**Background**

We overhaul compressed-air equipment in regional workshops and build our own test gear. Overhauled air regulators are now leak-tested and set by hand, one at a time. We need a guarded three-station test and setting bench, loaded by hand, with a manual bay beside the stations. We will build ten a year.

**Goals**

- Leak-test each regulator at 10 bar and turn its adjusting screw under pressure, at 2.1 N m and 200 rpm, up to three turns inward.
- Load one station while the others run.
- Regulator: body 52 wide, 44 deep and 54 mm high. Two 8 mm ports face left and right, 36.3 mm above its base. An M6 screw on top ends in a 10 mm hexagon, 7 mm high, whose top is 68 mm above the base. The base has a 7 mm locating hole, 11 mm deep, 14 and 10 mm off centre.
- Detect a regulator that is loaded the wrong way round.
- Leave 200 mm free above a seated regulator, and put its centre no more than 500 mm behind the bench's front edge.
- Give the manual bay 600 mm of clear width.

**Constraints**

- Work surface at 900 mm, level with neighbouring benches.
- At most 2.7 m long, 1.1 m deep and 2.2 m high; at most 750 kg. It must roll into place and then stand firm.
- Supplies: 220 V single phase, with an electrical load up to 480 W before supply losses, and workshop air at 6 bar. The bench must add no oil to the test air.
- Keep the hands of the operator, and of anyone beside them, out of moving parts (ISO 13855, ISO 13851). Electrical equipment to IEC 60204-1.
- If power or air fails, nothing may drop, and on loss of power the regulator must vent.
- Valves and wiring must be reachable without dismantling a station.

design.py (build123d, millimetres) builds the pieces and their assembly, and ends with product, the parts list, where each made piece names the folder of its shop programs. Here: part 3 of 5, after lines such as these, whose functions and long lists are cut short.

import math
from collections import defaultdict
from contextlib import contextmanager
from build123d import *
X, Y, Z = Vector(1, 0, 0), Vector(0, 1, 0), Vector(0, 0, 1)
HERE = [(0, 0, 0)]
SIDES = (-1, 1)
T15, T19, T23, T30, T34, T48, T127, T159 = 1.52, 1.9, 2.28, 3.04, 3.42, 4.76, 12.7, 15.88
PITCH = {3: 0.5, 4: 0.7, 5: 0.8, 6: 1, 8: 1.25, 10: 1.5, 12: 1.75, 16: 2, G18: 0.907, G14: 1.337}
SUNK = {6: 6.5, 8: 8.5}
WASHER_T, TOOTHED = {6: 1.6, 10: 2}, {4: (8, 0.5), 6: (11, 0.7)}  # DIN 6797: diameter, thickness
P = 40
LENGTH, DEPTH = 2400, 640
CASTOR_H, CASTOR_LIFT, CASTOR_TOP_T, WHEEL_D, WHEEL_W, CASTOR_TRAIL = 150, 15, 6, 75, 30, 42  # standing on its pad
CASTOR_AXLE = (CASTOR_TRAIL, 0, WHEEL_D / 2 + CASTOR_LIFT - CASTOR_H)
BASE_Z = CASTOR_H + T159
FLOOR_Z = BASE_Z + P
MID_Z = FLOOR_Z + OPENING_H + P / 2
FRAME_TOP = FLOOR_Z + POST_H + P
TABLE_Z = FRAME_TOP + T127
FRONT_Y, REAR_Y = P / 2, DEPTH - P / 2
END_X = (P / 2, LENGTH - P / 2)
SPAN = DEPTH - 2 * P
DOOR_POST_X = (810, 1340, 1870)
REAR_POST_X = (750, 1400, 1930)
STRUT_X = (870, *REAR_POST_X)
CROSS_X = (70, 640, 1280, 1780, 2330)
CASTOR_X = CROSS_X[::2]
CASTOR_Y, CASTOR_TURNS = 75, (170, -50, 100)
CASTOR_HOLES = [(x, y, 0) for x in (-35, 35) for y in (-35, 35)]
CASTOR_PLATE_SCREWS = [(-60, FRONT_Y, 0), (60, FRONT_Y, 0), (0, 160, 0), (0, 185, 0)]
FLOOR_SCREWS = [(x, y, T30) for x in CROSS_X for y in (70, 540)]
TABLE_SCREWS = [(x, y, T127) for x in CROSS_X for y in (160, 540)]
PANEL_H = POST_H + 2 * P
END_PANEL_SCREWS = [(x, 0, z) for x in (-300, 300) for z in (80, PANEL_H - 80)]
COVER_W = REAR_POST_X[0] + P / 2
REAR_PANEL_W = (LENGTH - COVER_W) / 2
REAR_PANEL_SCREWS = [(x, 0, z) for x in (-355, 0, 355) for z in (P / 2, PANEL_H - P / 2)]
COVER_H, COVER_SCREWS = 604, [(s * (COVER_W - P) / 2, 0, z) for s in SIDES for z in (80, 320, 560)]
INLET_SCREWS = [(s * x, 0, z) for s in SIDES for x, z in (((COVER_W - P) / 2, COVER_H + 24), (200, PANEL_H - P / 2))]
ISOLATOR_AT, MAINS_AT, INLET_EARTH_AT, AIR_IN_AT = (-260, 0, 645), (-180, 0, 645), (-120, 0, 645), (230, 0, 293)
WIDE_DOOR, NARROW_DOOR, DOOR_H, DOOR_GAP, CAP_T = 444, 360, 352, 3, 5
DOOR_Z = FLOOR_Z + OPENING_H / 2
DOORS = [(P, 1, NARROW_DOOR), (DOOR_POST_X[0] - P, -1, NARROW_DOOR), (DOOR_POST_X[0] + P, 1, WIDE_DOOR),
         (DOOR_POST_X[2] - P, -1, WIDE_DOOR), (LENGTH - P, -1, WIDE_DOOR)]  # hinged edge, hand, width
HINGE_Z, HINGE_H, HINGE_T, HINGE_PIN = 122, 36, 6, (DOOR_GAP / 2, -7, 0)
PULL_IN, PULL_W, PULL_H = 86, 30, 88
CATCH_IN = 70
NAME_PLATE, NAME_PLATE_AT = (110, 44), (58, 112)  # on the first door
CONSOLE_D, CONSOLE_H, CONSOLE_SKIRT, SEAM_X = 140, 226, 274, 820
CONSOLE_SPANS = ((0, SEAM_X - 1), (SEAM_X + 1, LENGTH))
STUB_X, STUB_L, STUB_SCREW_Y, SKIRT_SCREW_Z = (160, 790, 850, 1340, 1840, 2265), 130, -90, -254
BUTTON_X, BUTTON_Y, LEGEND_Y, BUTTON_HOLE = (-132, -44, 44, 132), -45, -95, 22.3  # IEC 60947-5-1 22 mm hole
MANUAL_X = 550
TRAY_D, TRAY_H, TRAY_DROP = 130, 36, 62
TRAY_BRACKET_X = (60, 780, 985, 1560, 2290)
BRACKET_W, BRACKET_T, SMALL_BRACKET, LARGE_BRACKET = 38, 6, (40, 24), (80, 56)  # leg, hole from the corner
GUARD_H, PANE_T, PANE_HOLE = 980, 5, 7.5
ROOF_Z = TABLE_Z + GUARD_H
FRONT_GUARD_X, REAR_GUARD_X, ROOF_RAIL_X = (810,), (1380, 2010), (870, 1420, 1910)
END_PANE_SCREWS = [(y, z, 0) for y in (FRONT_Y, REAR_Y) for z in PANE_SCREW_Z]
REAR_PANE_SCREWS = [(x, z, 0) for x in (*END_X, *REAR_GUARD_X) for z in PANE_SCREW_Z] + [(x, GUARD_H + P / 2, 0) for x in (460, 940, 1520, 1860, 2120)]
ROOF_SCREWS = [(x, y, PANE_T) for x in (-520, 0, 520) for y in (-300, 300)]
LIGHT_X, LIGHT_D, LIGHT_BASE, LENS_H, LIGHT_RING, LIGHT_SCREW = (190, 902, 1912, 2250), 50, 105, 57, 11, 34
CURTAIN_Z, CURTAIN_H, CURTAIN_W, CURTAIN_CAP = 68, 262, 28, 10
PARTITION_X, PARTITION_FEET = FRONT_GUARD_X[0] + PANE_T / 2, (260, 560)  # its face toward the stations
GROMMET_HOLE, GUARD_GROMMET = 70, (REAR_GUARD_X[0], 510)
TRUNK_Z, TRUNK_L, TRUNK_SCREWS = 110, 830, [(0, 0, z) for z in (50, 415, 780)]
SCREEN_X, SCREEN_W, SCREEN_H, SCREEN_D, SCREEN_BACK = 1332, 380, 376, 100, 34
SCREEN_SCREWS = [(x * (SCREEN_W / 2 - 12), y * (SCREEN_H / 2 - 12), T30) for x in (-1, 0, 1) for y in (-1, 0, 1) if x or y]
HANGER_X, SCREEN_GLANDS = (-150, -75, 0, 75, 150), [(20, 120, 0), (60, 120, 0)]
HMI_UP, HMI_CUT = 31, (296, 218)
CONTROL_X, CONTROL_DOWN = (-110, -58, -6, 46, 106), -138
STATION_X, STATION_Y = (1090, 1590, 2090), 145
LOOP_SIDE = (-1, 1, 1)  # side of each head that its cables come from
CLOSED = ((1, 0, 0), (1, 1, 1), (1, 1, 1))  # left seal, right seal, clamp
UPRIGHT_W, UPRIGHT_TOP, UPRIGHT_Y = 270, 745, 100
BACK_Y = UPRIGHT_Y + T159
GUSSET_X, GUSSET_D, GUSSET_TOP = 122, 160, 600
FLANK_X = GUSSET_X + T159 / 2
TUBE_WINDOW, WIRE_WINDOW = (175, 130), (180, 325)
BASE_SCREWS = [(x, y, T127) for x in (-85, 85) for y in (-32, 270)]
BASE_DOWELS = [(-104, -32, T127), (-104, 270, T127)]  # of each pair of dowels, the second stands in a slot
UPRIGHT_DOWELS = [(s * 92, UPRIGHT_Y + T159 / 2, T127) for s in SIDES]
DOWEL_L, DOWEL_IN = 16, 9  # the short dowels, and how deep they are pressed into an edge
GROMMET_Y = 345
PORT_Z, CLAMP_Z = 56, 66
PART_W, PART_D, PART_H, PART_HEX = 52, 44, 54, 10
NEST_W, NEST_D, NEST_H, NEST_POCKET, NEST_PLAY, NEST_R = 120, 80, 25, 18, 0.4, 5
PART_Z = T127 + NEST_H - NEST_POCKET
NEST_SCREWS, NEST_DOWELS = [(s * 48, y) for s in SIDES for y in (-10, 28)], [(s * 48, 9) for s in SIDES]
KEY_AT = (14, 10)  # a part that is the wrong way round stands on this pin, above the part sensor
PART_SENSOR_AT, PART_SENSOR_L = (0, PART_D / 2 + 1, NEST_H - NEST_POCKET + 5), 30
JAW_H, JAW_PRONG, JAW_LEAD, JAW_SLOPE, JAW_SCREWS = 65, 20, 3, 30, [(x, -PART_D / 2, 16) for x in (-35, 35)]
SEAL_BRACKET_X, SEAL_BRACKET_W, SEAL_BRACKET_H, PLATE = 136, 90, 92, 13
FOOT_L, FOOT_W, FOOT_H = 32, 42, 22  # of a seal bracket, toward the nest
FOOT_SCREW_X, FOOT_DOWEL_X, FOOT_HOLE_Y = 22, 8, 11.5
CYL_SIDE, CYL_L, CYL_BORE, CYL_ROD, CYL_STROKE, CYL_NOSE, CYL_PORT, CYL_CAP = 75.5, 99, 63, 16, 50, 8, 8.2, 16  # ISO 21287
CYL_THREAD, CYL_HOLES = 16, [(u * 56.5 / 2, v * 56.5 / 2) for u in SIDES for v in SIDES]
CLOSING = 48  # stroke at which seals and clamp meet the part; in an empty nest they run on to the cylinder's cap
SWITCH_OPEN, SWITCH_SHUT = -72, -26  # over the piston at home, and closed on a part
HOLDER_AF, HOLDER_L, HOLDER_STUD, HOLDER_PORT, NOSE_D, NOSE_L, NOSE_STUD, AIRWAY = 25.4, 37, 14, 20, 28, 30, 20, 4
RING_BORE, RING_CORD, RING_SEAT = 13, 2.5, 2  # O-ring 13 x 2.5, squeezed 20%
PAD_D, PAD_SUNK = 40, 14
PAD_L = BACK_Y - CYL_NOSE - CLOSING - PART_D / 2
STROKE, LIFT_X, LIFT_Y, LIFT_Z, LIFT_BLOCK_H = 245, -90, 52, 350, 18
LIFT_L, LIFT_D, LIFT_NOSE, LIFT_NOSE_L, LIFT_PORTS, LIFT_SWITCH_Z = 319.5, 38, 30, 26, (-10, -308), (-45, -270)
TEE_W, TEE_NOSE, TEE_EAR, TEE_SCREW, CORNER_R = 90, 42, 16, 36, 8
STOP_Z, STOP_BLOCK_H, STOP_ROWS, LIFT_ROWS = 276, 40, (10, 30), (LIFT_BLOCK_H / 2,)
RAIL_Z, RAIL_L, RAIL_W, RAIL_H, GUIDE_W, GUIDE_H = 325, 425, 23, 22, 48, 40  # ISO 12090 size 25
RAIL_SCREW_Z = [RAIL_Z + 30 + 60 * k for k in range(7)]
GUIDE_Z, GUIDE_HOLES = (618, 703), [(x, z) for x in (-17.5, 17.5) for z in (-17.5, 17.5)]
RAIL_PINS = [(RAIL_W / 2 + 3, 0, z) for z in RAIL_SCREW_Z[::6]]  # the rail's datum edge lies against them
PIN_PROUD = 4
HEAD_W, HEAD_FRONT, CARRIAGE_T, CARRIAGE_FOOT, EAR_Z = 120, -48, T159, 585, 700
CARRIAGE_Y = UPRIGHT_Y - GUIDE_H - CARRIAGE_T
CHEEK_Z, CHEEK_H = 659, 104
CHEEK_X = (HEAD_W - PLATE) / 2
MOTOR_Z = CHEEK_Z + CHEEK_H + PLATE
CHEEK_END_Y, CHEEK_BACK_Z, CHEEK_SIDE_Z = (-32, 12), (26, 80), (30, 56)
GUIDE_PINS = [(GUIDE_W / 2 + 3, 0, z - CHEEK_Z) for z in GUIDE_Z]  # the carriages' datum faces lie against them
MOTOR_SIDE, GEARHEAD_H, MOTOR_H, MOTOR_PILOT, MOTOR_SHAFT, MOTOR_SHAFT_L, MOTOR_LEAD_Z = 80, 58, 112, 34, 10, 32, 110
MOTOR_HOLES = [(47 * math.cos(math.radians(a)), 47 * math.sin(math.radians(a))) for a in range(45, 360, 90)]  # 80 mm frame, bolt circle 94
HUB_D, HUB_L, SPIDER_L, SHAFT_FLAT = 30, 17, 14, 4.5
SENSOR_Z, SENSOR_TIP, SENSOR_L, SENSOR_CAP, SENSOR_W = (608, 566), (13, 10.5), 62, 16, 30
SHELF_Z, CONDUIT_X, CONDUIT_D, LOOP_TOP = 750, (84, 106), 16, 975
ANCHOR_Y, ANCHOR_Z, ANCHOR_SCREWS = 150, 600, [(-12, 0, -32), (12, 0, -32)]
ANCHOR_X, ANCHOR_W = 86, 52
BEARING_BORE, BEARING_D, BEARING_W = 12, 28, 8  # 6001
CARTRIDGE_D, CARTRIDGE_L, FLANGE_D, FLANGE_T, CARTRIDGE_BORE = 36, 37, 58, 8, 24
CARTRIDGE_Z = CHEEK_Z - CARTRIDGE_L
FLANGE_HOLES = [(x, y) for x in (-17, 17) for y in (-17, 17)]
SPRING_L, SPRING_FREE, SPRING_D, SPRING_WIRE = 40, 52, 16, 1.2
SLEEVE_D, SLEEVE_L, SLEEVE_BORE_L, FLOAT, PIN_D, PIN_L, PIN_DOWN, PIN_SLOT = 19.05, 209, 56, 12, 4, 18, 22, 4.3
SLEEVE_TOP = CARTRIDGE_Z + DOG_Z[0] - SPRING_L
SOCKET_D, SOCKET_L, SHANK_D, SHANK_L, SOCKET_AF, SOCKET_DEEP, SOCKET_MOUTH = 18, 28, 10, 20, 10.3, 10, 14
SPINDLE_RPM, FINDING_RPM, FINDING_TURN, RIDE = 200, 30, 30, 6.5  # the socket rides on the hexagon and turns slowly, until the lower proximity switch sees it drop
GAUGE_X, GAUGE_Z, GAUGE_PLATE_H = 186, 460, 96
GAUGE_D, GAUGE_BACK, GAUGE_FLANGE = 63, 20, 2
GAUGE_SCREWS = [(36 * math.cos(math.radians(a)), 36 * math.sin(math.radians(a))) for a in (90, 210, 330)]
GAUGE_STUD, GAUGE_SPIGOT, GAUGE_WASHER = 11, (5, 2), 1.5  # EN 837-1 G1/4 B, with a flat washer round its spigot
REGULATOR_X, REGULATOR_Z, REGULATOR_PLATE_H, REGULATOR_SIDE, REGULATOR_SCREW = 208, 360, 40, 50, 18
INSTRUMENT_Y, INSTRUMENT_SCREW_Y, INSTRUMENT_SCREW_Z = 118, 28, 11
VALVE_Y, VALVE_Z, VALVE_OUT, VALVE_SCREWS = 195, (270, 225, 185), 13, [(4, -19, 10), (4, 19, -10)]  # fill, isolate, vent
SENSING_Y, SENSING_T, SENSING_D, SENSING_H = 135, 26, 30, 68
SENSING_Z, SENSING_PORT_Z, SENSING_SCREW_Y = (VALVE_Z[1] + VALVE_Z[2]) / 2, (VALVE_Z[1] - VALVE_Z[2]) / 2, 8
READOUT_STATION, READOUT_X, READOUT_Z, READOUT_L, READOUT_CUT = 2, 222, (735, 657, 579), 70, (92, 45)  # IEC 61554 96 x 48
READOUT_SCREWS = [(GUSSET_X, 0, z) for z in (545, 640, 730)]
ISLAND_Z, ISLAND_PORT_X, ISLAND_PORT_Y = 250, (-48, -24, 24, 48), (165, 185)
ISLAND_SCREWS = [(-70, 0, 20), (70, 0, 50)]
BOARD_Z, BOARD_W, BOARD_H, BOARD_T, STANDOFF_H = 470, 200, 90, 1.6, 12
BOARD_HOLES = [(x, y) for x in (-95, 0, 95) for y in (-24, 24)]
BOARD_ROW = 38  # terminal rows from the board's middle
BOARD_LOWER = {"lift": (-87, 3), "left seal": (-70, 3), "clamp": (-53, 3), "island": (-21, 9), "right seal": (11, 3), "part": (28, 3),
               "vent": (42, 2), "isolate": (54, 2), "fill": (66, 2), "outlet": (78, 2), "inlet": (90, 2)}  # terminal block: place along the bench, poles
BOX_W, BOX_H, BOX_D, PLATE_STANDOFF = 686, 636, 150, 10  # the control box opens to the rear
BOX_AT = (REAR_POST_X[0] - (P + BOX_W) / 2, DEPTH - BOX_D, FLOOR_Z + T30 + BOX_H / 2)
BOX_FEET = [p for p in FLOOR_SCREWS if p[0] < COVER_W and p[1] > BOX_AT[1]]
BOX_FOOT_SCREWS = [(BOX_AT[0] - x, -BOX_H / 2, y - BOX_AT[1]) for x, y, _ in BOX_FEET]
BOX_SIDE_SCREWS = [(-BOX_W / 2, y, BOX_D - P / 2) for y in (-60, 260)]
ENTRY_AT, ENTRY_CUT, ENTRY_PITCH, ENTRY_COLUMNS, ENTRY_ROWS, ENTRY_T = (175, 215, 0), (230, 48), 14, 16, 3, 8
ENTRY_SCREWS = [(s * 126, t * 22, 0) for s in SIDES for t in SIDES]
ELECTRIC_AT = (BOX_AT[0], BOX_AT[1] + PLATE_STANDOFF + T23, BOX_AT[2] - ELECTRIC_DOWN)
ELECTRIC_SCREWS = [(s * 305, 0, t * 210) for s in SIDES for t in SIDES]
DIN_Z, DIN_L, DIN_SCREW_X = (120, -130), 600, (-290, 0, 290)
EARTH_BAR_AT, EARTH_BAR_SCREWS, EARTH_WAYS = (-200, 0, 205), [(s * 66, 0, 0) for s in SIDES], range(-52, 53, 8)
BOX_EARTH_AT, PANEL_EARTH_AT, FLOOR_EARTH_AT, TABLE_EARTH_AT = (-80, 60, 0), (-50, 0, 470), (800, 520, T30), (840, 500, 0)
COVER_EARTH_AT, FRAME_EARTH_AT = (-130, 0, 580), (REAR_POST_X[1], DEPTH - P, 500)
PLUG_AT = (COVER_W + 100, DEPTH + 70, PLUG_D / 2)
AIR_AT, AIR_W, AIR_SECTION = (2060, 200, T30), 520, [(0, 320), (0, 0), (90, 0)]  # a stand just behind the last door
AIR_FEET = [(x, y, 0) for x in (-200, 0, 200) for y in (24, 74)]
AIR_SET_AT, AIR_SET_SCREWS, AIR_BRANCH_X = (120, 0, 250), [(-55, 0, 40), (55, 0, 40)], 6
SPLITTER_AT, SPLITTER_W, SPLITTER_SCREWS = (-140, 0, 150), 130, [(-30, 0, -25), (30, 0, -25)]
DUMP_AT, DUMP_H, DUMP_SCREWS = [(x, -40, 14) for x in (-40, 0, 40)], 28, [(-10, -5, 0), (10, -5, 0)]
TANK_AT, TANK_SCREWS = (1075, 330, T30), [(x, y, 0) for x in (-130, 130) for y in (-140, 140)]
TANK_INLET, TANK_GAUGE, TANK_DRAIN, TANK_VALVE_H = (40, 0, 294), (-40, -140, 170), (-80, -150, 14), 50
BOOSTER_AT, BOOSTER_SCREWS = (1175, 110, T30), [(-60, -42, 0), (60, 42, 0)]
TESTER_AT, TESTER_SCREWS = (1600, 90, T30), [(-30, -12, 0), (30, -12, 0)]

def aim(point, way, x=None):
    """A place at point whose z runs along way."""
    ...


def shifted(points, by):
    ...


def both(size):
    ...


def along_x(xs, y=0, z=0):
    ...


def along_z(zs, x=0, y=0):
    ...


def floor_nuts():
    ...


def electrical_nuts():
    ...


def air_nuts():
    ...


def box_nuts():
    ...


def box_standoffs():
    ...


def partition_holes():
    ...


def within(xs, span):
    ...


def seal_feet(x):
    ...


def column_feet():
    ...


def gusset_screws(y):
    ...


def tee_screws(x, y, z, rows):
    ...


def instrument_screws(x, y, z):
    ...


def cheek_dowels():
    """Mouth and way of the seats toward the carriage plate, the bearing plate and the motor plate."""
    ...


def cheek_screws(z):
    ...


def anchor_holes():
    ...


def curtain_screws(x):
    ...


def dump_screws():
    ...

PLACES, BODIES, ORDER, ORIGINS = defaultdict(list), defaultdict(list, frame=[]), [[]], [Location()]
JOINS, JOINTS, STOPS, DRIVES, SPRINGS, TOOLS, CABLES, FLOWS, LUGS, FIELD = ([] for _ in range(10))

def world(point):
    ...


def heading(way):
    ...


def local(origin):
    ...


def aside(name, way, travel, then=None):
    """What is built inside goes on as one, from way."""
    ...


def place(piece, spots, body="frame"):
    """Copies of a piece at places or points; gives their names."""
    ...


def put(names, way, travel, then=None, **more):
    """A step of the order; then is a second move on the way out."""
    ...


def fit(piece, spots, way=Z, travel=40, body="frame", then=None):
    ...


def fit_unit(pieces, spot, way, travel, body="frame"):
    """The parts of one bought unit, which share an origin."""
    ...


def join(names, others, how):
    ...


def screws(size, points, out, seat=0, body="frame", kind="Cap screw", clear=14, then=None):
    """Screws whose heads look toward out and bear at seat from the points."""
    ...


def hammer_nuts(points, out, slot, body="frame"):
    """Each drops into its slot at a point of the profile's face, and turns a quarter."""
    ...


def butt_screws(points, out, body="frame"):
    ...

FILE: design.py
def base_frame():
    low, high = BASE_Z + P / 2, FRAME_TOP - P / 2
    cores = [x + s * P / 2 for x in DOOR_POST_X for s in SIDES]
    fit("Front middle rail", [(0, FRONT_Y, MID_Z)])
    fit("Door post", along_x(DOOR_POST_X, FRONT_Y, FLOOR_Z), -Z)
    butt_screws(along_x(cores, FRONT_Y, MID_Z), Z)
    fit("Strut", along_x(STRUT_X, FRONT_Y, MID_Z + P / 2))
    butt_screws(along_x(STRUT_X, FRONT_Y, MID_Z), -Z)
    fit("Front bottom rail", [(0, FRONT_Y, low)], -Z)
    butt_screws(along_x(cores, FRONT_Y, low), -Z)
    fit("Front top rail", [(0, FRONT_Y, high)])
    butt_screws(along_x(STRUT_X, FRONT_Y, high), Z)
    fit("Console bearer", along_x(STUB_X, -STUB_L, high), -Y)
    butt_screws(along_x(STUB_X, FRONT_Y, high), Y)
    for z in (low, high):
        fit("Cross rail", along_x(CROSS_X, P, z), Y)
        butt_screws(along_x(CROSS_X, FRONT_Y, z), -Y)
    for row in (0, 1):
        fit("Slot nut", [aim((x, y, FRAME_TOP), Z, Y) for x, y, _ in TABLE_SCREWS[row::2]], Y, SPAN)
    with aside("rear frame", Y, 60):
        fit("Rear bottom rail", [(0, REAR_Y, low)])
        fit("Rear post", along_x(REAR_POST_X, REAR_Y, FLOOR_Z))
        butt_screws(along_x(REAR_POST_X, REAR_Y, low), -Z)
        fit("Rear top rail", [(0, REAR_Y, high)])
        butt_screws(along_x(REAR_POST_X, REAR_Y, high), Z)
    butt_screws(along_x(CROSS_X, REAR_Y, low) + along_x(CROSS_X, REAR_Y, high), Y)
    for x, out in zip(END_X, (-X, X)):
        fit("Corner post", [aim((x, y, BASE_Z), Z, -out) for y in (FRONT_Y, REAR_Y)], out)
        butt_screws([(x, y, z) for y in (FRONT_Y, REAR_Y) for z in (low, high)] + [(x, FRONT_Y, MID_Z)], out)
    for x, swivel in zip(CASTOR_X, CASTOR_TURNS):
        for y, turn in ((0, 0), (DEPTH, 180)):
            with local(Pos(x, y, CASTOR_H) * Rot(0, 0, turn)):
                castor(swivel)


def castor(swivel):
    fixings = [p for p in CASTOR_PLATE_SCREWS if P < world(p)[0] < LENGTH - P]  # the hole under a corner post stays empty
    for p in fixings:
        hammer_nuts(shifted([p], Z * T159), -Z, X if p[0] else Y)
    holes = shifted(CASTOR_HOLES, Y * CASTOR_Y)
    name, wheel = (f"{word} {len(PLACES['Castor plate']) + 1}" for word in ("castor", "wheel"))
    with aside(name, -Z, 30):
        unit = place("Castor top", [Y * CASTOR_Y])
        with local(Pos(0, CASTOR_Y, 0) * Rot(0, 0, swivel)):
            for piece in ("Castor body", "Castor handwheel", "Castor pad"):
                unit += place(piece, HERE, name)
            put(unit + place("Castor wheel", HERE, wheel), Z, 0)
            JOINTS.append({"name": name, "type": "hinge", "on": "frame", "moves": name, "at": world(Z * -22), "axis": [0, 0, 1]})
            JOINTS.append({"name": wheel, "type": "hinge", "on": name, "moves": wheel, "at": world(CASTOR_AXLE), "axis": heading(Y)})
        for way, pair in ((-X, holes[:2]), (X, holes[2:])):
            fit("Nut M10", [aim(p, -Z) for p in shifted(pair, Z * -CASTOR_TOP_T)], way, 60)
        fit("Castor plate", HERE)
        screws("M10x30", holes, Z, T159, kind="Sunk screw")
    for p in fixings:
        screws("M6x25", [p], -Z, then=(Vector(p) - Y * CASTOR_Y) * 2)


RAIL_UNITS = {  # row, place along the rail, width, depth
    "Breaker": (0, -260, 36, 76), "Noise filter": (0, -200, 50, 80), "Contactor": (0, -140, 45, 86),
    "Power supply": (1, -253, 86, 125), "Safety relay": (1, -160, 90, 114), "PLC": (1, -43, 135, 84), "Analogue module": (1, 266, 45, 84), "Terminal group": (0, 180, 200, 76)}
DRIVER_X, MODULE_X = (-80, -20, 40), (62, 134, 206)
BOX, ELECTRIC = aim(BOX_AT, Y, -X), aim(ELECTRIC_AT, Z, -X)


def clinched(name, nuts, t, out):
    """A sheet with nuts pressed into its back."""
    sheet = fit(name, HERE)
    for m, points in nuts.items():
        join(fit(f"Clinch nut M{m}", [aim(p, -out) for p in shifted(points, out * -t)], -out, 10), sheet, "press")
    return sheet


def cabinet():
    with local(Pos(0, 0, FLOOR_Z)):
        hammer_nuts(shifted(FLOOR_SCREWS, Z * -T30), Z, Y)
        with aside("cabinet floor", Z, 8, then=X * LENGTH):
            clinched("Cabinet floor", floor_nuts(), T30, Z)
        screws("M6x12", [p for p in FLOOR_SCREWS if p not in BOX_FEET], Z, kind="Button screw")
        screws("M4x8", [FLOOR_EARTH_AT], Z, earth_point(FLOOR_EARTH_AT, Z))
        air_gear()
    hammer_nuts([FRAME_EARTH_AT], -Y, Z)  # its teeth bite through the anodising
    screws("M6x12", [FRAME_EARTH_AT], -Y, earth_point(FRAME_EARTH_AT, -Y, 6))
    with local(BOX):
        control_box()
    with local(ELECTRIC):
        with aside("electrical plate", -Y, BOX_D):
            clinched("Electrical plate", electrical_nuts(), T23, -Y)
            electrical_gear()
        screws("M6x12", ELECTRIC_SCREWS, -Y, kind="Button screw")


def earth_point(at, out, m=4):
    """A lug on bare metal, under a toothed washer; gives their height."""
    spot, size = aim(at, out), "" if m == 4 else f" M{m}"
    fit("Earth lug" + size, [spot], out)
    fit("Toothed washer" + size, [spot * Pos(Z)], out)
    LUGS.append(ORIGINS[-1] * spot)
    return 1 + TOOTHED[m][1]


def control_box():
    hammer_nuts(BOX_SIDE_SCREWS, X, Y)
    with aside("control box", Z, BOX_D + P):
        box = clinched("Control box", {4: box_nuts()}, T15, -Z)
        join(fit("Plate standoff", box_standoffs(), -Z, 20), box, "press")
        fit("Cable entry", [aim(ENTRY_AT, -Z)], -Z)
        screws("M4x12", shifted(ENTRY_SCREWS, ENTRY_AT), -Z, ENTRY_T)
        screws("M4x8", [BOX_EARTH_AT], -Z, earth_point(BOX_EARTH_AT, -Z))
    screws("M6x16", BOX_FOOT_SCREWS, Y, T15, kind="Button screw")
    screws("M6x12", BOX_SIDE_SCREWS, X, T15, kind="Button screw")


def electrical_gear():
    rails = fit("DIN rail", along_z(DIN_Z), -Y)
    screws("M4x6", [(x, 0, z) for x in DIN_SCREW_X for z in DIN_Z], -Y, 1)
    fit("Wiring duct", HERE, -Y)
    screws("M4x8", along_x(DIN_SCREW_X), -Y, 2)
    fit("Duct lid", HERE, -Y)
    fit("Earth bar", [EARTH_BAR_AT], -Y)
    screws("M4x8", shifted(EARTH_BAR_SCREWS, EARTH_BAR_AT), -Y, 3.5)
    for name, row, xs in [(n, u[0], [u[1]]) for n, u in RAIL_UNITS.items()] + [("Motor driver", 0, DRIVER_X), ("Digital module", 1, MODULE_X)]:
        join(fit(name, along_x(xs, 0, DIN_Z[row]), -Y), [rails[row]], "snap")


def gauge(at):
    """It looks to the front, with its flange at a point."""
    case, dial, pointer = fit_unit(("Gauge case", "Gauge dial", "Gauge pointer"), aim(at, -Y), -Y, 50)
    join([dial], [case], "glue")  # dial and pointer come in the gauge, where the pointer turns
    join([pointer], [case], "press")


def air_gear():
    """Whatever is set, read or drained stands in a door's opening. Each unit goes in from the cabinet's end."""
    inward = {"way": Z, "travel": 10, "then": X * (LENGTH - COVER_W)}
    with local(Pos(TANK_AT)):
        with aside("air tank", **inward):
            seal = Vector(TANK_GAUGE) + Y * (GAUGE_STUD - GAUGE_WASHER)
            fit("Air tank", HERE)
            fit("Tank valve", [TANK_INLET])
            fit("Drain cock", [aim(TANK_DRAIN, -Y)], -Y)
            fit("Gauge seal", [aim(seal, Y)], -Y)
            gauge(seal - Y * (GAUGE_BACK + GAUGE_STUD))
        screws("M6x12", TANK_SCREWS, Z, 4)
    for name, at, holes in (("Booster", BOOSTER_AT, BOOSTER_SCREWS), ("Leak tester", TESTER_AT, TESTER_SCREWS)):
        fit(name, [at], **inward)
        screws("M6x12", shifted(holes, at), Z, 4)
    with local(Pos(AIR_AT)):
        with aside("air plate", **inward):
            clinched("Air plate", air_nuts(), T30, -Y)
            for name, at, holes in (("Air set", AIR_SET_AT, AIR_SET_SCREWS), ("Air distributor", SPLITTER_AT, SPLITTER_SCREWS)):
                fit(name, [at], -Y)
                screws("M5x10", shifted(holes, at), -Y, 4)
            fit("Dump valve", shifted(DUMP_AT, SPLITTER_AT))
            screws("M4x35", shifted(dump_screws(), SPLITTER_AT), Z, DUMP_H)
        screws("M6x12", AIR_FEET, Z, T30)


def table():
    with local(Pos(0, 0, FRAME_TOP)), aside("table", Z, GUARD_H + P):
        top = fit("Table", HERE)
        screws("M4x8", [TABLE_EARTH_AT], -Z, earth_point(TABLE_EARTH_AT, -Z))
    screws("M8x22", shifted(TABLE_SCREWS, Z * FRAME_TOP), Z, kind="Sunk screw")
    join(fit("Table grommet", shifted([*along_x(STATION_X, STATION_Y + GROMMET_Y), GUARD_GROMMET], Z * TABLE_Z)), top, "press")
    join(fit("Bench mat", [(FRONT_GUARD_X[0] / 2 + 10, DEPTH / 2 - 6, TABLE_Z)]), top, "rests")


def column():
    front = Y * UPRIGHT_Y
    upright = fit("Upright", [front])
    join(fit("Dowel 6x16", shifted(UPRIGHT_DOWELS, Z * (DOWEL_IN - DOWEL_L)), -Z), upright, "press")
    join(fit("Dowel 6x16", [aim(p, Y) for p in shifted(RAIL_PINS, front - Y * PIN_PROUD)], -Y), upright, "press")
    fit("Gusset", along_x(both(2 * GUSSET_X)), Y)
    screws("M8x20", gusset_screws(UPRIGHT_Y), -Y, -SUNK[8])
    base = fit("Station base", HERE, -Z)
    screws("M8x20", column_feet(), -Z, -SUNK[8])
    fit("Guide rail", [front + Z * RAIL_Z], -Y)
    screws("M6x25", along_z(RAIL_SCREW_Z, 0, UPRIGHT_Y), -Y, RAIL_H - 9)
    fit("Stop block", [(0, LIFT_Y, STOP_Z)], -Y)
    screws("M8x30", tee_screws(0, UPRIGHT_Y, STOP_Z, STOP_ROWS), -Y, TEE_EAR)
    fit("Shock absorber", [(0, LIFT_Y, STOP_Z)], -Z, 80)
    fit("Absorber nut", [aim((0, LIFT_Y, STOP_Z), -Z)], -Z)
    return base


def compact_drive(name, closed, switch_side, outlet):
    """A compact cylinder with its two switches and flow controls; gives where its rod ends."""
    out = CLOSING * closed
    pair = place("Compact cylinder", HERE) + place("Compact piston", [Z * out], name)
    put(pair, -Z, 90)
    for s, z in ((switch_side, SWITCH_OPEN), (-switch_side, SWITCH_SHUT)):
        join(fit("Groove switch", [aim((s * CYL_SIDE / 2, -12, z), Z, X * s)], X * s, 10), pair[:1], "clamp")
    fit("Flow control", [aim((0, CYL_SIDE / 2, z), Y, outlet) for z in (-CYL_PORT, CYL_PORT - CYL_L)], Y, 20)
    JOINTS.append({"name": name, "type": "slide", "on": "frame", "moves": name, "at": world(HERE[0]), "axis": heading(Z), "range": [-out, CYL_STROKE - out]})
    DRIVES.append({"joint": name, "by": pair, "rated": 1400, "peak": 1550, "speed": 80})  # 63 bore at 5 bar
    return CYL_NOSE + out

def fixture(n, base):
    name = f"clamp {n}"
    with local(aim((0, BACK_Y, CLAMP_Z), -Y, X)):
        end = compact_drive(name, CLOSED[n - 1][2], -1, X)
        screws("M8x20", CYL_HOLES, Z, T159 - SUNK[8])
    join(fit("Dowel 6x24", NEST_DOWELS + seal_feet(FOOT_DOWEL_X)), base, "press")
    with local(Pos(0, 0, T127)), aside(f"nest {n}", Z, 20):
        nest = fit("Nest", HERE)
        join(fit("Dowel 6x16", [KEY_AT]), nest, "press")
        fit("Part sensor", [aim(PART_SENSOR_AT, Y)], Y)
        fit("Sensor nut", [aim((0, NEST_D / 2, PART_SENSOR_AT[2]), Y)], Y)
    screws("M6x30", NEST_SCREWS, Z, T127 + NEST_H - SUNK[6])
    for piece in ("Pad backing", "Clamp pad"):
        fit(piece, [aim((0, BACK_Y - end, CLAMP_Z), -Y)], -Y, 30, name)
    seat = (0, BACK_Y - end - PAD_L + PAD_SUNK, CLAMP_Z)
    fit("Pad washer", [aim(seat, -Y)], -Y, 30, name)
    screws("M10x40", [seat], -Y, WASHER_T[10], name)
    fit("Nest jaw", [Z * T127], -Y)
    screws("M6x25", shifted(JAW_SCREWS, Z * T127), -Y, T127)
    fit("Seal bracket", [aim((s * SEAL_BRACKET_X, 0, T127), Z, X * -s) for s in SIDES])
    screws("M8x25", seal_feet(FOOT_SCREW_X), Z, T127 + FOOT_H - SUNK[8])
    for side, word, closed in zip(SIDES, ("left", "right"), CLOSED[n - 1]):
        name = f"{word} seal {n}"
        with local(aim((side * (SEAL_BRACKET_X + PLATE), 0, PORT_Z), X * -side, Y * -side)):
            end = compact_drive(name, closed, side, X * -side)
            screws("M8x25", CYL_HOLES, Z, PLATE, clear=2, then=Y * 120)
            fit("Seal holder", [Z * end], Z, 16, name, then=Y * 80)
            fit("O-ring", [Z * (end + HOLDER_L + RING_SEAT / 2)], Z, 24, name)
            nose = fit("Seal nose", [Z * (end + HOLDER_L)], Z, 24, name, then=Y * 80)
            join(fit("O-ring", [Z * (end + HOLDER_L + NOSE_L - RING_SEAT + RING_CORD / 2)], Z, 10, name), nose, "press")
            join(fit("Ring keeper", [Z * (end + HOLDER_L + NOSE_L - RING_SEAT)], Z, 10, name), nose, "press")
            fit("Straight fitting", [aim((0, HOLDER_AF / 2, end + HOLDER_PORT), Y)], Y, 20, name)
            if not closed:
                FLOWS.append({"of": "air", "bar": 10, "in": world((0, HOLDER_AF / 2 + 8, end + HOLDER_PORT)), "out": world(Z * (end + HOLDER_L + NOSE_L - 4)), "bore": 3})
    return nest


def lift(n):
    head = f"head {n}"
    with local(Pos(LIFT_X, LIFT_Y, LIFT_Z)), aside(f"lift cylinder {n}", -Y, 140):
        pair = place("Lift cylinder", HERE) + place("Lift piston", HERE, head)
        put(pair, Z, 0)
        for z in LIFT_SWITCH_Z:
            join(fit("Band switch", [Z * z], -Z, LIFT_L), pair[:1], "clamp")
        fit("Flow control", [aim((-17, 0, z), -X, way) for z, way in zip(LIFT_PORTS, (-Z, Z))], -X, 20)
        fit("Lift block", HERE, Z, 340)
        fit("Cylinder nut", [Z * LIFT_BLOCK_H], Z, 340)
    screws("M8x30", tee_screws(LIFT_X, UPRIGHT_Y, LIFT_Z, LIFT_ROWS), -Y, TEE_EAR)
    with aside(f"carriage {n}", Z, 200):
        plate = fit("Carriage plate", [(0, CARRIAGE_Y, CHEEK_Z)], body=head)
        join(fit("Dowel 6x16", [aim(p, -Y) for p in shifted(GUIDE_PINS, (0, CARRIAGE_Y + CARRIAGE_T + PIN_PROUD, CHEEK_Z))], Y, 20, head), plate, "press")
        fit("Guide carriage", along_z(GUIDE_Z, 0, UPRIGHT_Y), Y, 20, head)
        screws("M6x16", [(x, CARRIAGE_Y, at + z) for at in GUIDE_Z for x, z in GUIDE_HOLES], -Y, -SUNK[6], head)
        for x, word in zip(both(2 * CHEEK_X), ("left", "right")):
            with local(Pos(x, 0, CHEEK_Z)), aside(f"{word} cheek {n}", -Y, 20):
                cheek = fit("Head cheek", HERE, body=head)
                for mouth, way in cheek_dowels():
                    join(fit("Dowel 6x16", [aim(Vector(mouth) + way * DOWEL_IN, -way)], -way, 20, head), cheek, "press")
        screws("M6x30", [(s * CHEEK_X, CARRIAGE_Y, CHEEK_Z + z) for s in SIDES for z in CHEEK_BACK_Z], Y, CARRIAGE_T, head)
        fit("Bearing plate", [Z * (CHEEK_Z - PLATE)], -Z, 90, head)
        screws("M6x25", cheek_screws(CHEEK_Z), -Z, PLATE, head)
        fit("Floating joint", [(LIFT_X, LIFT_Y, EAR_Z)], -Z, 20, head)
    JOINTS.append({"name": f"lift {n}", "type": "slide", "on": "frame", "moves": head, "at": world((0, UPRIGHT_Y - RAIL_H / 2, CHEEK_Z)), "axis": [0, 0, 1], "range": [-STROKE, 0]})
    STOPS.append({"joint": f"lift {n}", "at": -STROKE, "between": [plate[0], f"Shock absorber-{n}"]})
    DRIVES.append({"joint": f"lift {n}", "by": pair, "rated": 340, "peak": 400, "speed": 150})  # 32 bore at 5 bar


def spindle(n):
    head, shaft_body, socket_body = f"head {n}", f"spindle {n}", f"socket {n}"
    socket_z = SLEEVE_TOP - SLEEVE_L
    with aside(f"spindle unit {n}", -Z, 100):
        housing = fit("Bearing cartridge", [Z * CARTRIDGE_Z], body=head)
        seats = along_z((CARTRIDGE_Z, CHEEK_Z - BEARING_W))
        outer, inner = place("Bearing outer ring", seats, head), place("Bearing inner ring", seats, shaft_body)
        put([outer[0], inner[0]], -Z, 20)
        fit("Bearing spacer", [Z * (CARTRIDGE_Z + BEARING_W)], Z, 40, shaft_body)
        put([outer[1], inner[1]], Z, 20)
        shaft = fit("Spindle shaft", [Z * CARTRIDGE_Z], -Z, 120, shaft_body)
        join(outer, housing, "glue")  # retaining compound
        join(inner, shaft, "press")
        fit("Bearing locknut", [Z * CHEEK_Z], Z, 80, shaft_body)
        spring = fit("Float spring", [Z * SLEEVE_TOP], -Z, 90, shaft_body)
        sleeve = fit("Spindle sleeve", [Z * SLEEVE_TOP], -Z, 50, socket_body)
        pin = fit("Cross pin", [aim((0, -PIN_L / 2, SLEEVE_TOP - PIN_DOWN), Y)], -Y, 30, shaft_body)
        join(pin, shaft, "press")
        socket = fit("Hex socket", [Z * socket_z], -Z, 30, socket_body)
        join(fit("Cross pin", [aim((0, -PIN_L / 2, socket_z + SHANK_L / 2), Y)], -Y, 30, socket_body), sleeve, "press")
    screws("M5x20", shifted(FLANGE_HOLES, Z * CHEEK_Z), -Z, PLATE + FLANGE_T, head, clear=18, then=Y * -120)
    top = MOTOR_Z - MOTOR_SHAFT_L + HUB_L
    foot = top - 2 * HUB_L - SPIDER_L
    put(place("Coupling hub", [Z * foot, Pos(0, 0, top) * Rot(0, 180, 0)], shaft_body) + place("Coupling spider", [Z * (foot + HUB_L)], shaft_body), Z, 60)
    fit("Motor plate", [Z * (MOTOR_Z - PLATE)], Z, 20, head)
    screws("M6x25", cheek_screws(MOTOR_Z), Z, 0, head)
    motor = place("Gear motor", [aim(Z * MOTOR_Z, Z, X * LOOP_SIDE[n - 1])], head) + place("Motor shaft", [Z * MOTOR_Z], shaft_body)
    put(motor, Z, 50)
    screws("M5x70", shifted(MOTOR_HOLES, Z * MOTOR_Z), Z, GEARHEAD_H, head)
    screws("M5x10", along_z((foot + HUB_L / 2, top - HUB_L / 2)), -Y, SHAFT_FLAT + 10, shaft_body, "Set screw")
    JOINTS.append({"name": shaft_body, "type": "hinge", "on": head, "moves": shaft_body, "at": world(Z * CARTRIDGE_Z), "axis": [0, 0, -1]})
    JOINTS.append({"name": f"float {n}", "type": "slide", "on": shaft_body, "moves": socket_body, "at": world(Z * SLEEVE_TOP), "axis": [0, 0, 1], "range": [0, FLOAT]})
    STOPS.extend({"joint": f"float {n}", "at": at, "between": sleeve + pin} for at in (0, FLOAT))
    SPRINGS.append({"copy": spring[0], "from": [shaft_body, world(Z * (SLEEVE_TOP + SPRING_L))], "to": [socket_body, world(Z * SLEEVE_TOP)]})
    DRIVES.append({"joint": shaft_body, "by": motor, "rated": 2.1, "peak": 3, "speed": 6 * SPINDLE_RPM})  # 50 W at 2000 rpm, 10:1, 90%
    TOOLS.append({"on": socket[0], "at": world(Z * (socket_z - SOCKET_L)), "payload_kg": 2})


def head_sensors(n):
    head, side = f"head {n}", LOOP_SIDE[n - 1]
    with local(aim(HERE[0], Z, X * side)):
        fit("Sensor bracket", [(HEAD_W / 2, 0, SHELF_Z)], X, 20, head)
        screws("M5x16", along_z([CHEEK_Z + z for z in CHEEK_SIDE_Z], HEAD_W / 2), X, T48, head)
        for z, tip in zip(SENSOR_Z, SENSOR_TIP):
            fit_unit(("Proximity switch", "Proximity cap"), aim((tip, 0, z), X), X, 60, head)
        fit("Switch nut", [aim((HEAD_W / 2 + T48, 0, z), X) for z in SENSOR_Z], X, 40, head)
        fit("Conduit fitting", along_x(CONDUIT_X, 0, SHELF_Z), Z, 20, head)
    with local(Pos(side * ANCHOR_X, BACK_Y, ANCHOR_Z)):
        fit("Conduit bracket", HERE, Y)
        screws("M5x12", ANCHOR_SCREWS, Y, T48)
        fit("Conduit fitting", anchor_holes(), Z, 20)


def instruments():
    for name, z in (("Gauge bracket", GAUGE_Z), ("Regulator bracket", REGULATOR_Z)):
        fit(name, [(FLANK_X, INSTRUMENT_Y, z)], X)
        screws("M5x16", instrument_screws(FLANK_X, INSTRUMENT_Y, z), X, T48)
    with local(Pos(GAUGE_X, INSTRUMENT_Y, GAUGE_Z)):
        gauge(HERE[0])
        screws("M3x8", [(u, 0, v) for u, v in GAUGE_SCREWS], -Y, GAUGE_FLANGE, kind="Button screw")
        fit("Gauge seal", [aim(Y * (GAUGE_BACK + GAUGE_STUD), Y)], Y, 10)
        fit("Gauge elbow", [aim(Y * (GAUGE_BACK + GAUGE_WASHER), Y, -Z)], Y, 20)
    half = REGULATOR_SIDE / 2
    with local(Pos(REGULATOR_X, INSTRUMENT_Y, REGULATOR_Z)):
        put(place("Regulator", HERE) + place("Regulator knob", [(0, -half, -28)]), -Y, 30)
        screws("M5x12", along_x(both(2 * REGULATOR_SCREW)), Y, T48)
        for at, out, outlet in (((-half, -half, 0), -X, -Z), ((half, -half, 0), X, -Z), (HERE[0], Y, Z)):
            fit("Elbow", [aim(at, out, outlet)], out, 12)
    with local(Pos(FLANK_X, SENSING_Y, SENSING_Z)):
        ports = along_z(both(2 * SENSING_PORT_Z))
        with aside(f"sensing block {len(PLACES['Regulator'])}", X, 60):
            fit("Sensing block", HERE)
            lower, upper = shifted(ports, (VALVE_OUT, -SENSING_D / 2, 0))
            fit("Straight fitting", [aim(lower, -Y)], -Y, 12)
            fit("Long elbow", [aim(upper, -Y, -X)], -Y, 12)
            fit("Stem fitting", [aim(p, Y) for p in shifted(ports, (VALVE_OUT, SENSING_D / 2, 0))], Y, 12)
            fit("Elbow", [(VALVE_OUT, 0, SENSING_H / 2)], Z, 12)
        screws("M4x35", [Y * (s * SENSING_SCREW_Y) for s in SIDES], X, SENSING_T)
        fit("Transducer", [aim(p, X) for p in shifted(ports, X * SENSING_T)], X, 12)
    for piece, at in zip(("Test valve", "Hold valve", "Hold valve"), along_z(VALVE_Z, FLANK_X, VALVE_Y)):
        fit_unit((piece, piece + " coil"), at, Y, 80)
        screws("M4x12", shifted(VALVE_SCREWS, at), X)
    fit("Valve island", [(0, BACK_Y, ISLAND_Z)], Y, 180)
    screws("M5x12", shifted(ISLAND_SCREWS, (0, BACK_Y, ISLAND_Z)), Y, 5)
    with local(aim((0, BACK_Y, BOARD_Z), Y, -X)):
        fit("Board standoff", BOARD_HOLES, Z, 20)
        fit("Interface board", [Z * STANDOFF_H], Z, 120)
        screws("M3x8", BOARD_HOLES, Z, STANDOFF_H + BOARD_T)


def readouts():
    with local(Pos(0, UPRIGHT_Y - T30, 0)):
        with aside("readouts", Z, 320):
            panel = fit("Readout panel", HERE)
            for z in READOUT_Z:
                meter, window = fit_unit(("Readout", "Readout window"), aim((READOUT_X, 0, z), -Y), -Y, 80)
                join([window], [meter], "glue")  # the window is part of the meter as sold, and its clip ratchets onto the case
                join(fit("Readout clamp", [aim((READOUT_X, T30, z), -Y)], Y, 80), [meter], "clamp")
            join(fit("Readout legend", [aim((READOUT_X, 0, z + 36), -Y) for z in READOUT_Z], -Y), panel, "glue")
        screws("M5x12", READOUT_SCREWS, -Y)


def station(n):
    join(fit("Dowel 8x24", shifted(BASE_DOWELS, Z * -25)), ["Table-1"], "press")
    with aside(f"station {n}", Z, GUARD_H):
        base = column()
        lift(n)
        spindle(n)
        nest = fixture(n, base)
        instruments()
        if n == READOUT_STATION:
            readouts()
        head_sensors(n)
    screws("M8x16", BASE_SCREWS, Z, -SUNK[8])
    return nest


def corner(at, first, second, nut_first=True):
    """A small bracket in the corner at a point, with its legs along first and second."""
    holes = [(Vector(at) + first * SMALL_BRACKET[1], second, first), (Vector(at) + second * SMALL_BRACKET[1], first, second)]
    for p, out, slot in holes[not nut_first:]:
        hammer_nuts([p], out, slot)
    fit("Corner bracket", [aim(at, second, first)], first, 10)
    for p, out, _ in holes:
        screws("M6x16", [p], out, BRACKET_T, clear=50)


def partition():
    hole = SMALL_BRACKET[1]
    hammer_nuts([(PARTITION_X + hole, REAR_Y, ROOF_Z)], -Z, X)
    for feet, out in (([(PARTITION_X, y, TABLE_Z) for y in PARTITION_FEET], Z), ([(PARTITION_X, REAR_Y, ROOF_Z)], -Z)):
        fit("Corner bracket", [aim(p, out, X) for p in feet], out, 10)
        screws("M6x16", shifted(feet, X * hole), out, BRACKET_T, clear=50)
    with local(aim((PARTITION_X - PANE_T, 0, TABLE_Z), X)):
        fit("Partition pane", HERE, X, DEPTH)
        screws("M6x20", partition_holes(), Z, PANE_T + BRACKET_T, clear=50)
        fit("Large washer", [aim(p, -Z) for p in partition_holes()], -Z)
        fit("Nut M6", [aim(p, -Z) for p in shifted(partition_holes(), Z * -WASHER_T[6])], -Z)


def guard():
    top = ROOF_Z + P / 2
    for xs, y, inward in ((FRONT_GUARD_X, FRONT_Y, Y), (REAR_GUARD_X, REAR_Y, -Y)):
        for at in along_x(xs, y, TABLE_Z):
            fit("Guard post", [at], -inward, 60)
            corner(Vector(at) + inward * (P / 2), inward, Z, nut_first=False)
    with aside("roof frame", Z, 60):
        fit("Front beam", [(0, FRONT_Y, top)])
        fit("Cross rail", along_x((*ROOF_RAIL_X, *END_X), P, top), Y)
        butt_screws(along_x(ROOF_RAIL_X, FRONT_Y, top), -Y)
        fit("Rear beam", [(0, REAR_Y, top)], Y)
        butt_screws(along_x(ROOF_RAIL_X, REAR_Y, top), Y)
        for x, along in ((P, X), (LENGTH - P, -X)):
            for y, across in ((P, Y), (DEPTH - P, -Y)):
                corner((x, y, top), along, across)
    butt_screws(along_x((*END_X, *FRONT_GUARD_X), FRONT_Y, top) + along_x((*END_X, *REAR_GUARD_X), REAR_Y, top), Z)
    partition()
    for x in (LENGTH / 4, 3 * LENGTH / 4):
        with local(Pos(x, DEPTH / 2, ROOF_Z + P)):
            hammer_nuts(shifted(ROOF_SCREWS, Z * -PANE_T), Z, X)
            fit("Roof pane", HERE)
            fit("Large washer", ROOF_SCREWS)
            screws("M6x16", ROOF_SCREWS, Z, WASHER_T[6], kind="Button screw")
    with local(Pos(REAR_GUARD_X[0], DEPTH - P, TABLE_Z + TRUNK_Z)):
        hammer_nuts(TRUNK_SCREWS, -Y, Z)
        fit("Trunking", HERE, -Y)
        screws("M6x12", TRUNK_SCREWS, -Y, 2, kind="Button screw", clear=P)
        fit("Trunking lid", HERE, -Y)
    walls = [(aim((-PANE_T, 0, TABLE_Z), X), END_PANE_SCREWS, ["End pane"]), (aim((LENGTH + PANE_T, DEPTH, TABLE_Z), -X, -Y), END_PANE_SCREWS, ["End pane"]),
             (aim((0, DEPTH + PANE_T, TABLE_Z), -Y), REAR_PANE_SCREWS, ["Left rear pane", "Middle rear pane", "Right rear pane"])]
    for origin, holes, names in walls:  # they unscrew from outside, for access to boards and valves
        with local(origin):
            for p in holes:
                hammer_nuts(shifted([p], Z * PANE_T), -Z, X if p[1] > GUARD_H else Y)
            for name in names:
                fit(name, HERE, -Z)
            fit("Large washer", [aim(p, -Z) for p in holes], -Z)
            screws("M6x16", holes, -Z, WASHER_T[6], kind="Button screw")


CURTAINS = [(P, 1), (FRONT_GUARD_X[0] - P / 2, -1), (FRONT_GUARD_X[0] + P / 2, 1), (LENGTH - P, -1)]  # post's face, way that it looks


def signals():
    for x in LIGHT_X:
        with local(Pos(x, FRONT_Y, ROOF_Z)):
            holes = along_x(both(2 * LIGHT_SCREW))
            rings = [-LIGHT_BASE - k * (LENS_H + LIGHT_RING) for k in range(3)]
            hammer_nuts(holes, -Z, X)
            put(place("Light base", HERE) + place("Light ring", along_z(rings)) + place("Green lens", [Z * (rings[0] - LIGHT_RING)]) + place("Red lens", [Z * (rings[1] - LIGHT_RING)]), -Y, 60)
            screws("M6x16", holes, -Z, 5, kind="Button screw")
    for x, side in CURTAINS:
        with local(aim((x, FRONT_Y, TABLE_Z + CURTAIN_Z + CURTAIN_H * (side < 0)), Z * side, X * side)):
            hammer_nuts(curtain_screws(0), X, Z)
            put(place("Light curtain", HERE) + place("Curtain cap", along_z((0, CURTAIN_H - CURTAIN_CAP))), -Y, 60)
            screws("M6x30", curtain_screws(CURTAIN_W), X, -SUNK[6])


CONTROLS = [("Selector", "Selector contacts", -45), ("Power lamp", "Lamp holder", 0), ("Blue button", "Contact block", 0),
            ("Buzzer", "Buzzer base", 0), ("Stop button", "Stop contacts", 0)]  # head, what screws onto it from behind, angle


def screen():
    hangers = along_x(HANGER_X, SCREEN_H / 2, SCREEN_BACK - FRONT_Y)
    with local(aim((SCREEN_X, SCREEN_BACK, ROOF_Z - SCREEN_H / 2), -Y)):
        hammer_nuts(hangers, -Y, X)
        with aside("screen housing", Z, 60):
            housing = fit("Screen housing", HERE)
            join(fit("Screen doubler", [aim(Y * (SCREEN_H / 2 - T15), -Y)], Z, SCREEN_D), housing, "weld")
            join(fit("Screen rim", [Z * (SCREEN_D - T30)]), housing, "weld")  # TIG stitches
            fit("Cable gland", [aim(p, -Z) for p in SCREEN_GLANDS], -Z)
            fit("Gland nut", shifted(SCREEN_GLANDS, Z * T15), Z, 110)
        screws("M6x16", hangers, -Y, T15 + T34, kind="Button screw", clear=26, then=Z * 120)
        with local(Pos(0, 0, SCREEN_D)):
            with aside("screen front", Z, 70):
                fit("Screen front", HERE)
                case, glass = fit_unit(("Touchscreen", "Touchscreen glass"), (0, HMI_UP, T30), Z, 60)
                join([glass], [case], "glue")
                join(fit("Touchscreen clamp", [Y * HMI_UP], -Z, 60), [case], "clamp")
                for (front, back, turn), x in zip(CONTROLS, CONTROL_X):
                    fit(front, [Pos(x, CONTROL_DOWN, T30) * Rot(0, 0, turn)])
                    fit(back, [(x, CONTROL_DOWN, 0)], -Z, 60)
            screws("M3x8", SCREEN_SCREWS, Z, kind="Button screw")


def two_hand(bay, u):
    """The outer buttons of each station are its two-hand control."""
    return bay in STATION_X and abs(u) == max(BUTTON_X)


def consoles():
    face, hole, deck = -CONSOLE_D - T19, LARGE_BRACKET[1], T19 + T15
    with local(Pos(0, 0, FRAME_TOP)):
        for name, span, end in zip(("Left console", "Right console"), CONSOLE_SPANS, (0, LENGTH - T19)):
            above, below = along_x(within(STUB_X, span), STUB_SCREW_Y), along_x(within((*END_X, *STRUT_X), span), 0, SKIRT_SCREW_Z)
            hammer_nuts(above, Z, Y)
            hammer_nuts(below, -Y, Z)
            with aside(name.lower(), -Y, 160):
                sheet = fit(name, HERE)
                join(fit("Console stiffener", [aim(p, -Y) for p in along_x(within(TRAY_BRACKET_X, span), T48 - CONSOLE_D)], Y, 160), sheet, "weld")
                join(fit("Console end", [aim(X * end, X)], Y, 160), sheet, "weld")
                for x in within((MANUAL_X, *STATION_X), span):
                    with local(Pos(x, 0, 0)):
                        plate = fit("Button plate", [Z * T19])
                        for colour, u in zip(("Black", "Black", "Red", "Green"), BUTTON_X):
                            front, back = ("Black two-hand button", "Two-hand contacts") if two_hand(x, u) else (f"{colour} button", "Contact block")
                            fit(front, [(u, BUTTON_Y, deck)])
                            fit(back, [(u, BUTTON_Y, 0)], -Z, 20)
                        join(fit("Button legend", along_x(BUTTON_X, LEGEND_Y, deck)), plate, "glue")
                feet = along_x(within(TRAY_BRACKET_X, span), face, -TRAY_DROP)
                fit("Tray bracket", [aim(p, -Z, -Y) for p in feet], -Y)
                screws("M6x20", shifted(feet, Z * -hole), -Y, BRACKET_T)
                fit("Nut M6", [aim(p, Y) for p in shifted(feet, (0, T19 + T48, -hole))], Y, 20)
            screws("M6x12", above, Z, T19, kind="Button screw")
            screws("M6x12", below, -Y, T19, kind="Button screw")
        for name, x, inward in (("Left tray", 0, X), ("Right tray", LENGTH, -X)):
            with local(Pos(0, face - TRAY_D / 2, -TRAY_DROP)), aside(name.lower(), Z, 80):
                trough = fit(name, HERE)
                join(fit("Tray end", [aim(X * x, inward, Z.cross(inward))]), trough, "weld")  # TIG
        bolts = along_x(TRAY_BRACKET_X, face - hole, -TRAY_DROP)
        screws("M6x16", bolts, Z, T23, kind="Button screw")
        fit("Nut M6", [aim(p, -Z) for p in shifted(bolts, Z * -BRACKET_T)], -Z, 20)


RIGHT_PANEL, INLET_PANEL = aim((LENGTH + T15, DEPTH / 2, BASE_Z), Z, Y), aim((COVER_W / 2, DEPTH + T15, BASE_Z), Z, -X)


def bulkhead(piece, at):
    fit(piece, [aim(at, -Y)], -Y)
    fit("Gland nut", [aim(Vector(at) + Y * T15, Y)], Y, 25)


def panels():
    covers = [("Left panel", aim((-T15, DEPTH / 2, BASE_Z), Z, -Y), END_PANEL_SCREWS, PANEL_EARTH_AT), ("Right panel", RIGHT_PANEL, END_PANEL_SCREWS, PANEL_EARTH_AT),
              *[("Rear panel", aim((COVER_W + k * REAR_PANEL_W, DEPTH + T15, BASE_Z), Z, -X), REAR_PANEL_SCREWS, PANEL_EARTH_AT) for k in (0.5, 1.5)],
              ("Inlet panel", INLET_PANEL, INLET_SCREWS, INLET_EARTH_AT), ("Control cover", INLET_PANEL, COVER_SCREWS, COVER_EARTH_AT)]
    for name, origin, holes, earth in covers:
        with local(origin):
            for p in shifted(holes, Y * T15):
                hammer_nuts([p], -Y, Z if P < p.Z < PANEL_H - P else X)
            with aside(f"{name.lower()} {len(PLACES[name]) + 1}", -Y, 80):
                fit(name, HERE)
                screws("M4x8", [earth], -Y, kind="Button screw")
                stud = Vector(earth) + Y * T15
                fit("Nut M4", [aim(stud + Y * earth_point(stud, Y), Y)], Y)
                if name == "Right panel":
                    bulkhead("Air inlet", AIR_IN_AT)
                if name == "Inlet panel":
                    bulkhead("Cable gland", MAINS_AT)
                    fit("Isolator handle", [aim(ISOLATOR_AT, -Y)], -Y)
                    fit("Isolator contacts", [aim(Vector(ISOLATOR_AT) + Y * T15, -Y)], Y, 20)
            screws("M6x12", holes, -Y, kind="Button screw")


def door(n, edge, hand, width):
    name = f"door {n}"
    near, far, rail_z = DOOR_GAP + P / 2, DOOR_GAP + width - P / 2, both(DOOR_H - P)
    catch = (edge + hand * (width - CATCH_IN), P, MID_Z)
    hammer_nuts([catch], Y, X)
    magnet = fit("Door magnet", [catch], Y, 20)
    screws("M6x16", [catch], Y, 12 - SUNK[6])
    with local(Pos(edge, 0, DOOR_Z) * Rot(0, 90 - 90 * hand, 0)):
        on_post, on_door = along_z(both(2 * HINGE_Z), -P / 2), along_z(both(2 * HINGE_Z), near)
        hammer_nuts(on_post, -Y, Z)
        with aside(name + " leaf", -Y, 60):
            fit("Door stile", [(near, FRONT_Y, 0)], body=name)
            word = "Wide" if width == WIDE_DOOR else "Narrow"
            fit("Door gasket", [(near + P / 2, FRONT_Y, 4 + rail_z[0])], X, 20, name)
            fit(f"{word} door rail", along_z(rail_z, near + P / 2, FRONT_Y), X, 20, name)
            butt_screws(along_z(rail_z, near, FRONT_Y), -X, name)
            panel = fit(f"{word} door panel", [((near + far) / 2, FRONT_Y, 0)], X, width, name)
            fit("Door gasket", [aim((far - P / 2, FRONT_Y, 4 + rail_z[0]), Z, -X)], X, 20, name)
            fit("Door stile", [aim((far, FRONT_Y, 0), Z, -X)], X, 20, name)
            butt_screws(along_z(rail_z, far, FRONT_Y), X, name)
            for out in (-Z, Z):
                ends = shifted(along_x((near, far), FRONT_Y), out * (DOOR_H / 2))
                fit("End cap", [aim(p, out) for p in ends], out, 20, name)
                screws("M8x16", ends, out, CAP_T, name, "Sunk screw")
            join(fit_unit(("Pull cup", "Pull rim"), aim((DOOR_GAP + width - PULL_IN, FRONT_Y - T15 / 2, 0), -Y), -Y, 40, name)[:1], panel, "snap")
            if n == 1:
                join(fit("Name plate", [aim((near + P / 2 + NAME_PLATE_AT[0], FRONT_Y - T15 / 2, NAME_PLATE_AT[1]), -Y)], -Y, 40, name), panel, "glue")
            strike_at = (width - CATCH_IN, P, hand * rail_z[1])
            hammer_nuts([strike_at], Y, X, name)
            strike = fit("Door strike", [aim(strike_at, Y)], Y, 20, name)
            screws("M6x12", [strike_at], Y, 4, name, "Sunk screw")
            hammer_nuts(on_door, -Y, Z, name)
            for pin in shifted(along_z(both(2 * HINGE_Z)), HINGE_PIN):
                put(place("Hinge door leaf", [pin], name) + place("Hinge frame leaf", [pin]), -Y, 20)
            screws("M6x16", on_door, -Y, HINGE_T, name, "Sunk screw")
        screws("M6x16", on_post, -Y, HINGE_T, kind="Sunk screw")
        JOINTS.append({"name": name, "type": "hinge", "on": "frame", "moves": name, "at": world(HINGE_PIN), "axis": heading(-Z), "range": [0, 180], "holds_by": magnet + strike})
        STOPS.append({"joint": name, "at": 0, "between": strike + magnet})


def workpiece(n, nest):
    name = f"adjusting screw {n}"
    part = place("Workpiece", [Z * PART_Z]) + place("Workpiece screw", [Z * PART_Z], name)
    put(part, Z, 90)
    join(part[:1], nest, "rests")
    JOINTS.append({"name": name, "type": "screw", "on": "frame", "moves": name, "at": world(Z * (PART_Z + PART_H)), "axis": [0, 0, -1], "pitch": PITCH[6], "range": [-720, 1080]})


def build():
    base_frame()
    cabinet()
    for n, sizes in enumerate(DOORS, 1):
        door(n, *sizes)
    table()
    for n, x in enumerate(STATION_X, 1):
        with local(Pos(x, STATION_Y, TABLE_Z)):
            nest = station(n)
            if all(CLOSED[n - 1]):
                workpiece(n, nest)
            station_lines(n)
    guard()
    signals()
    screen()
    consoles()
    panels()
    join(fit("Hand driver", [aim((1700, -CONSOLE_D - 90, FRAME_TOP - TRAY_DROP + T23 + 17), X)], Z, 60), ["Right tray-1"], "rests")
    fit("Mains plug", [aim(PLUG_AT, X)])
    cabinet_lines()
    guard_lines()
    box_lines()


# ---------------------------------------------------------------- cables and tubes

BLACK, BROWN, GREY, BLUE, CLEAR_TUBE, EARTH = "black rubber", "#6b4226 plastic", "#9a9ea0 plastic", "#2f6fc0 plastic", "#e4e9ec plastic", "#7fae2a plastic"
UNIT_Y = ELECTRIC_AT[1] + 36  # wire entries of the units on the rails
UNIT_TOP = ELECTRIC_AT[2] + DIN_Z[0] + 50
LOOM_X, LOOM_Y, LOOM_PITCH, LOOM_SWEEP = 360, 440, 8, 110  # the loom that leads under the table to the control box
UNDER_TABLE = 50
TO_EARTH, TO_DRIVER, TO_TERMINALS = range(3)
SHORT_LEG = 200


def course(d, corners, body="frame", short=SHORT_LEG):
    """The points of a line through corners, bent round each of them; a short leg is all bend."""
    points = [Vector(p) for p in corners]
    ways = [(b - a).normalized() for a, b in zip(points, points[1:])]
    backs = [0, *(d * max(2, 3.5 * math.tan(math.radians(a.get_angle(b)) / 2)) for a, b in zip(ways, ways[1:])), 0]
    through = []
    for k, way in enumerate(ways):
        ends = points[k] + way * backs[k], points[k + 1] - way * backs[k + 1]
        if (ends[1] - ends[0]).length < short:
            ends = [p for p, back in zip(ends, backs[k:]) if not back] or [(ends[0] + ends[1]) / 2]
        through += [[body, world(p), heading(way)] for p in ends]
    return through


def run(d, finish, corners, after=(), short=SHORT_LEG):
    CABLES.append({"d": d, "finish": finish, "through": [*after, *course(d, corners, short=short)]})


def to_box(d, finish, corners, goal=TO_TERMINALS, after=()):
    """A cable that sweeps from its last corner into the loom, and on to the control box."""
    FIELD.append((goal, d, finish, [world(p) for p in corners], after))


def conduit_loop(head, x, anchor):
    """From the shelf on the head, over the upright, to the bracket behind it."""
    bend_z = LOOP_TOP - ANCHOR_Y / 2
    return [[head, world((x, 0, z)), [0, 0, 1]] for z in (SHELF_Z + 24, bend_z)] + [["frame", world((anchor, ANCHOR_Y, z)), [0, 0, -1]] for z in (bend_z, ANCHOR_Z + 24)]


def below(x, y, z):
    """A point of the whole machine, as the current station sees it."""
    return Vector(x, y, z) - ORIGINS[-1].position


def to_board(terminal, lane=0, pole=0):
    """The last corners of a lead that rises into the board's lower row."""
    x = BOARD_LOWER[terminal][0] + pole
    return [(x, WIRE_WINDOW[0] + lane, WIRE_WINDOW[1]), (x, BACK_Y + 18, 385), (x, BACK_Y + 18, BOARD_Z - BOARD_ROW - 4)]


def behind_island(terminal, lane, z, pole=0):
    """The same from a height below the valve island."""
    corners = to_board(terminal, lane, pole)
    return [(*corners[0][:2], z), *corners]
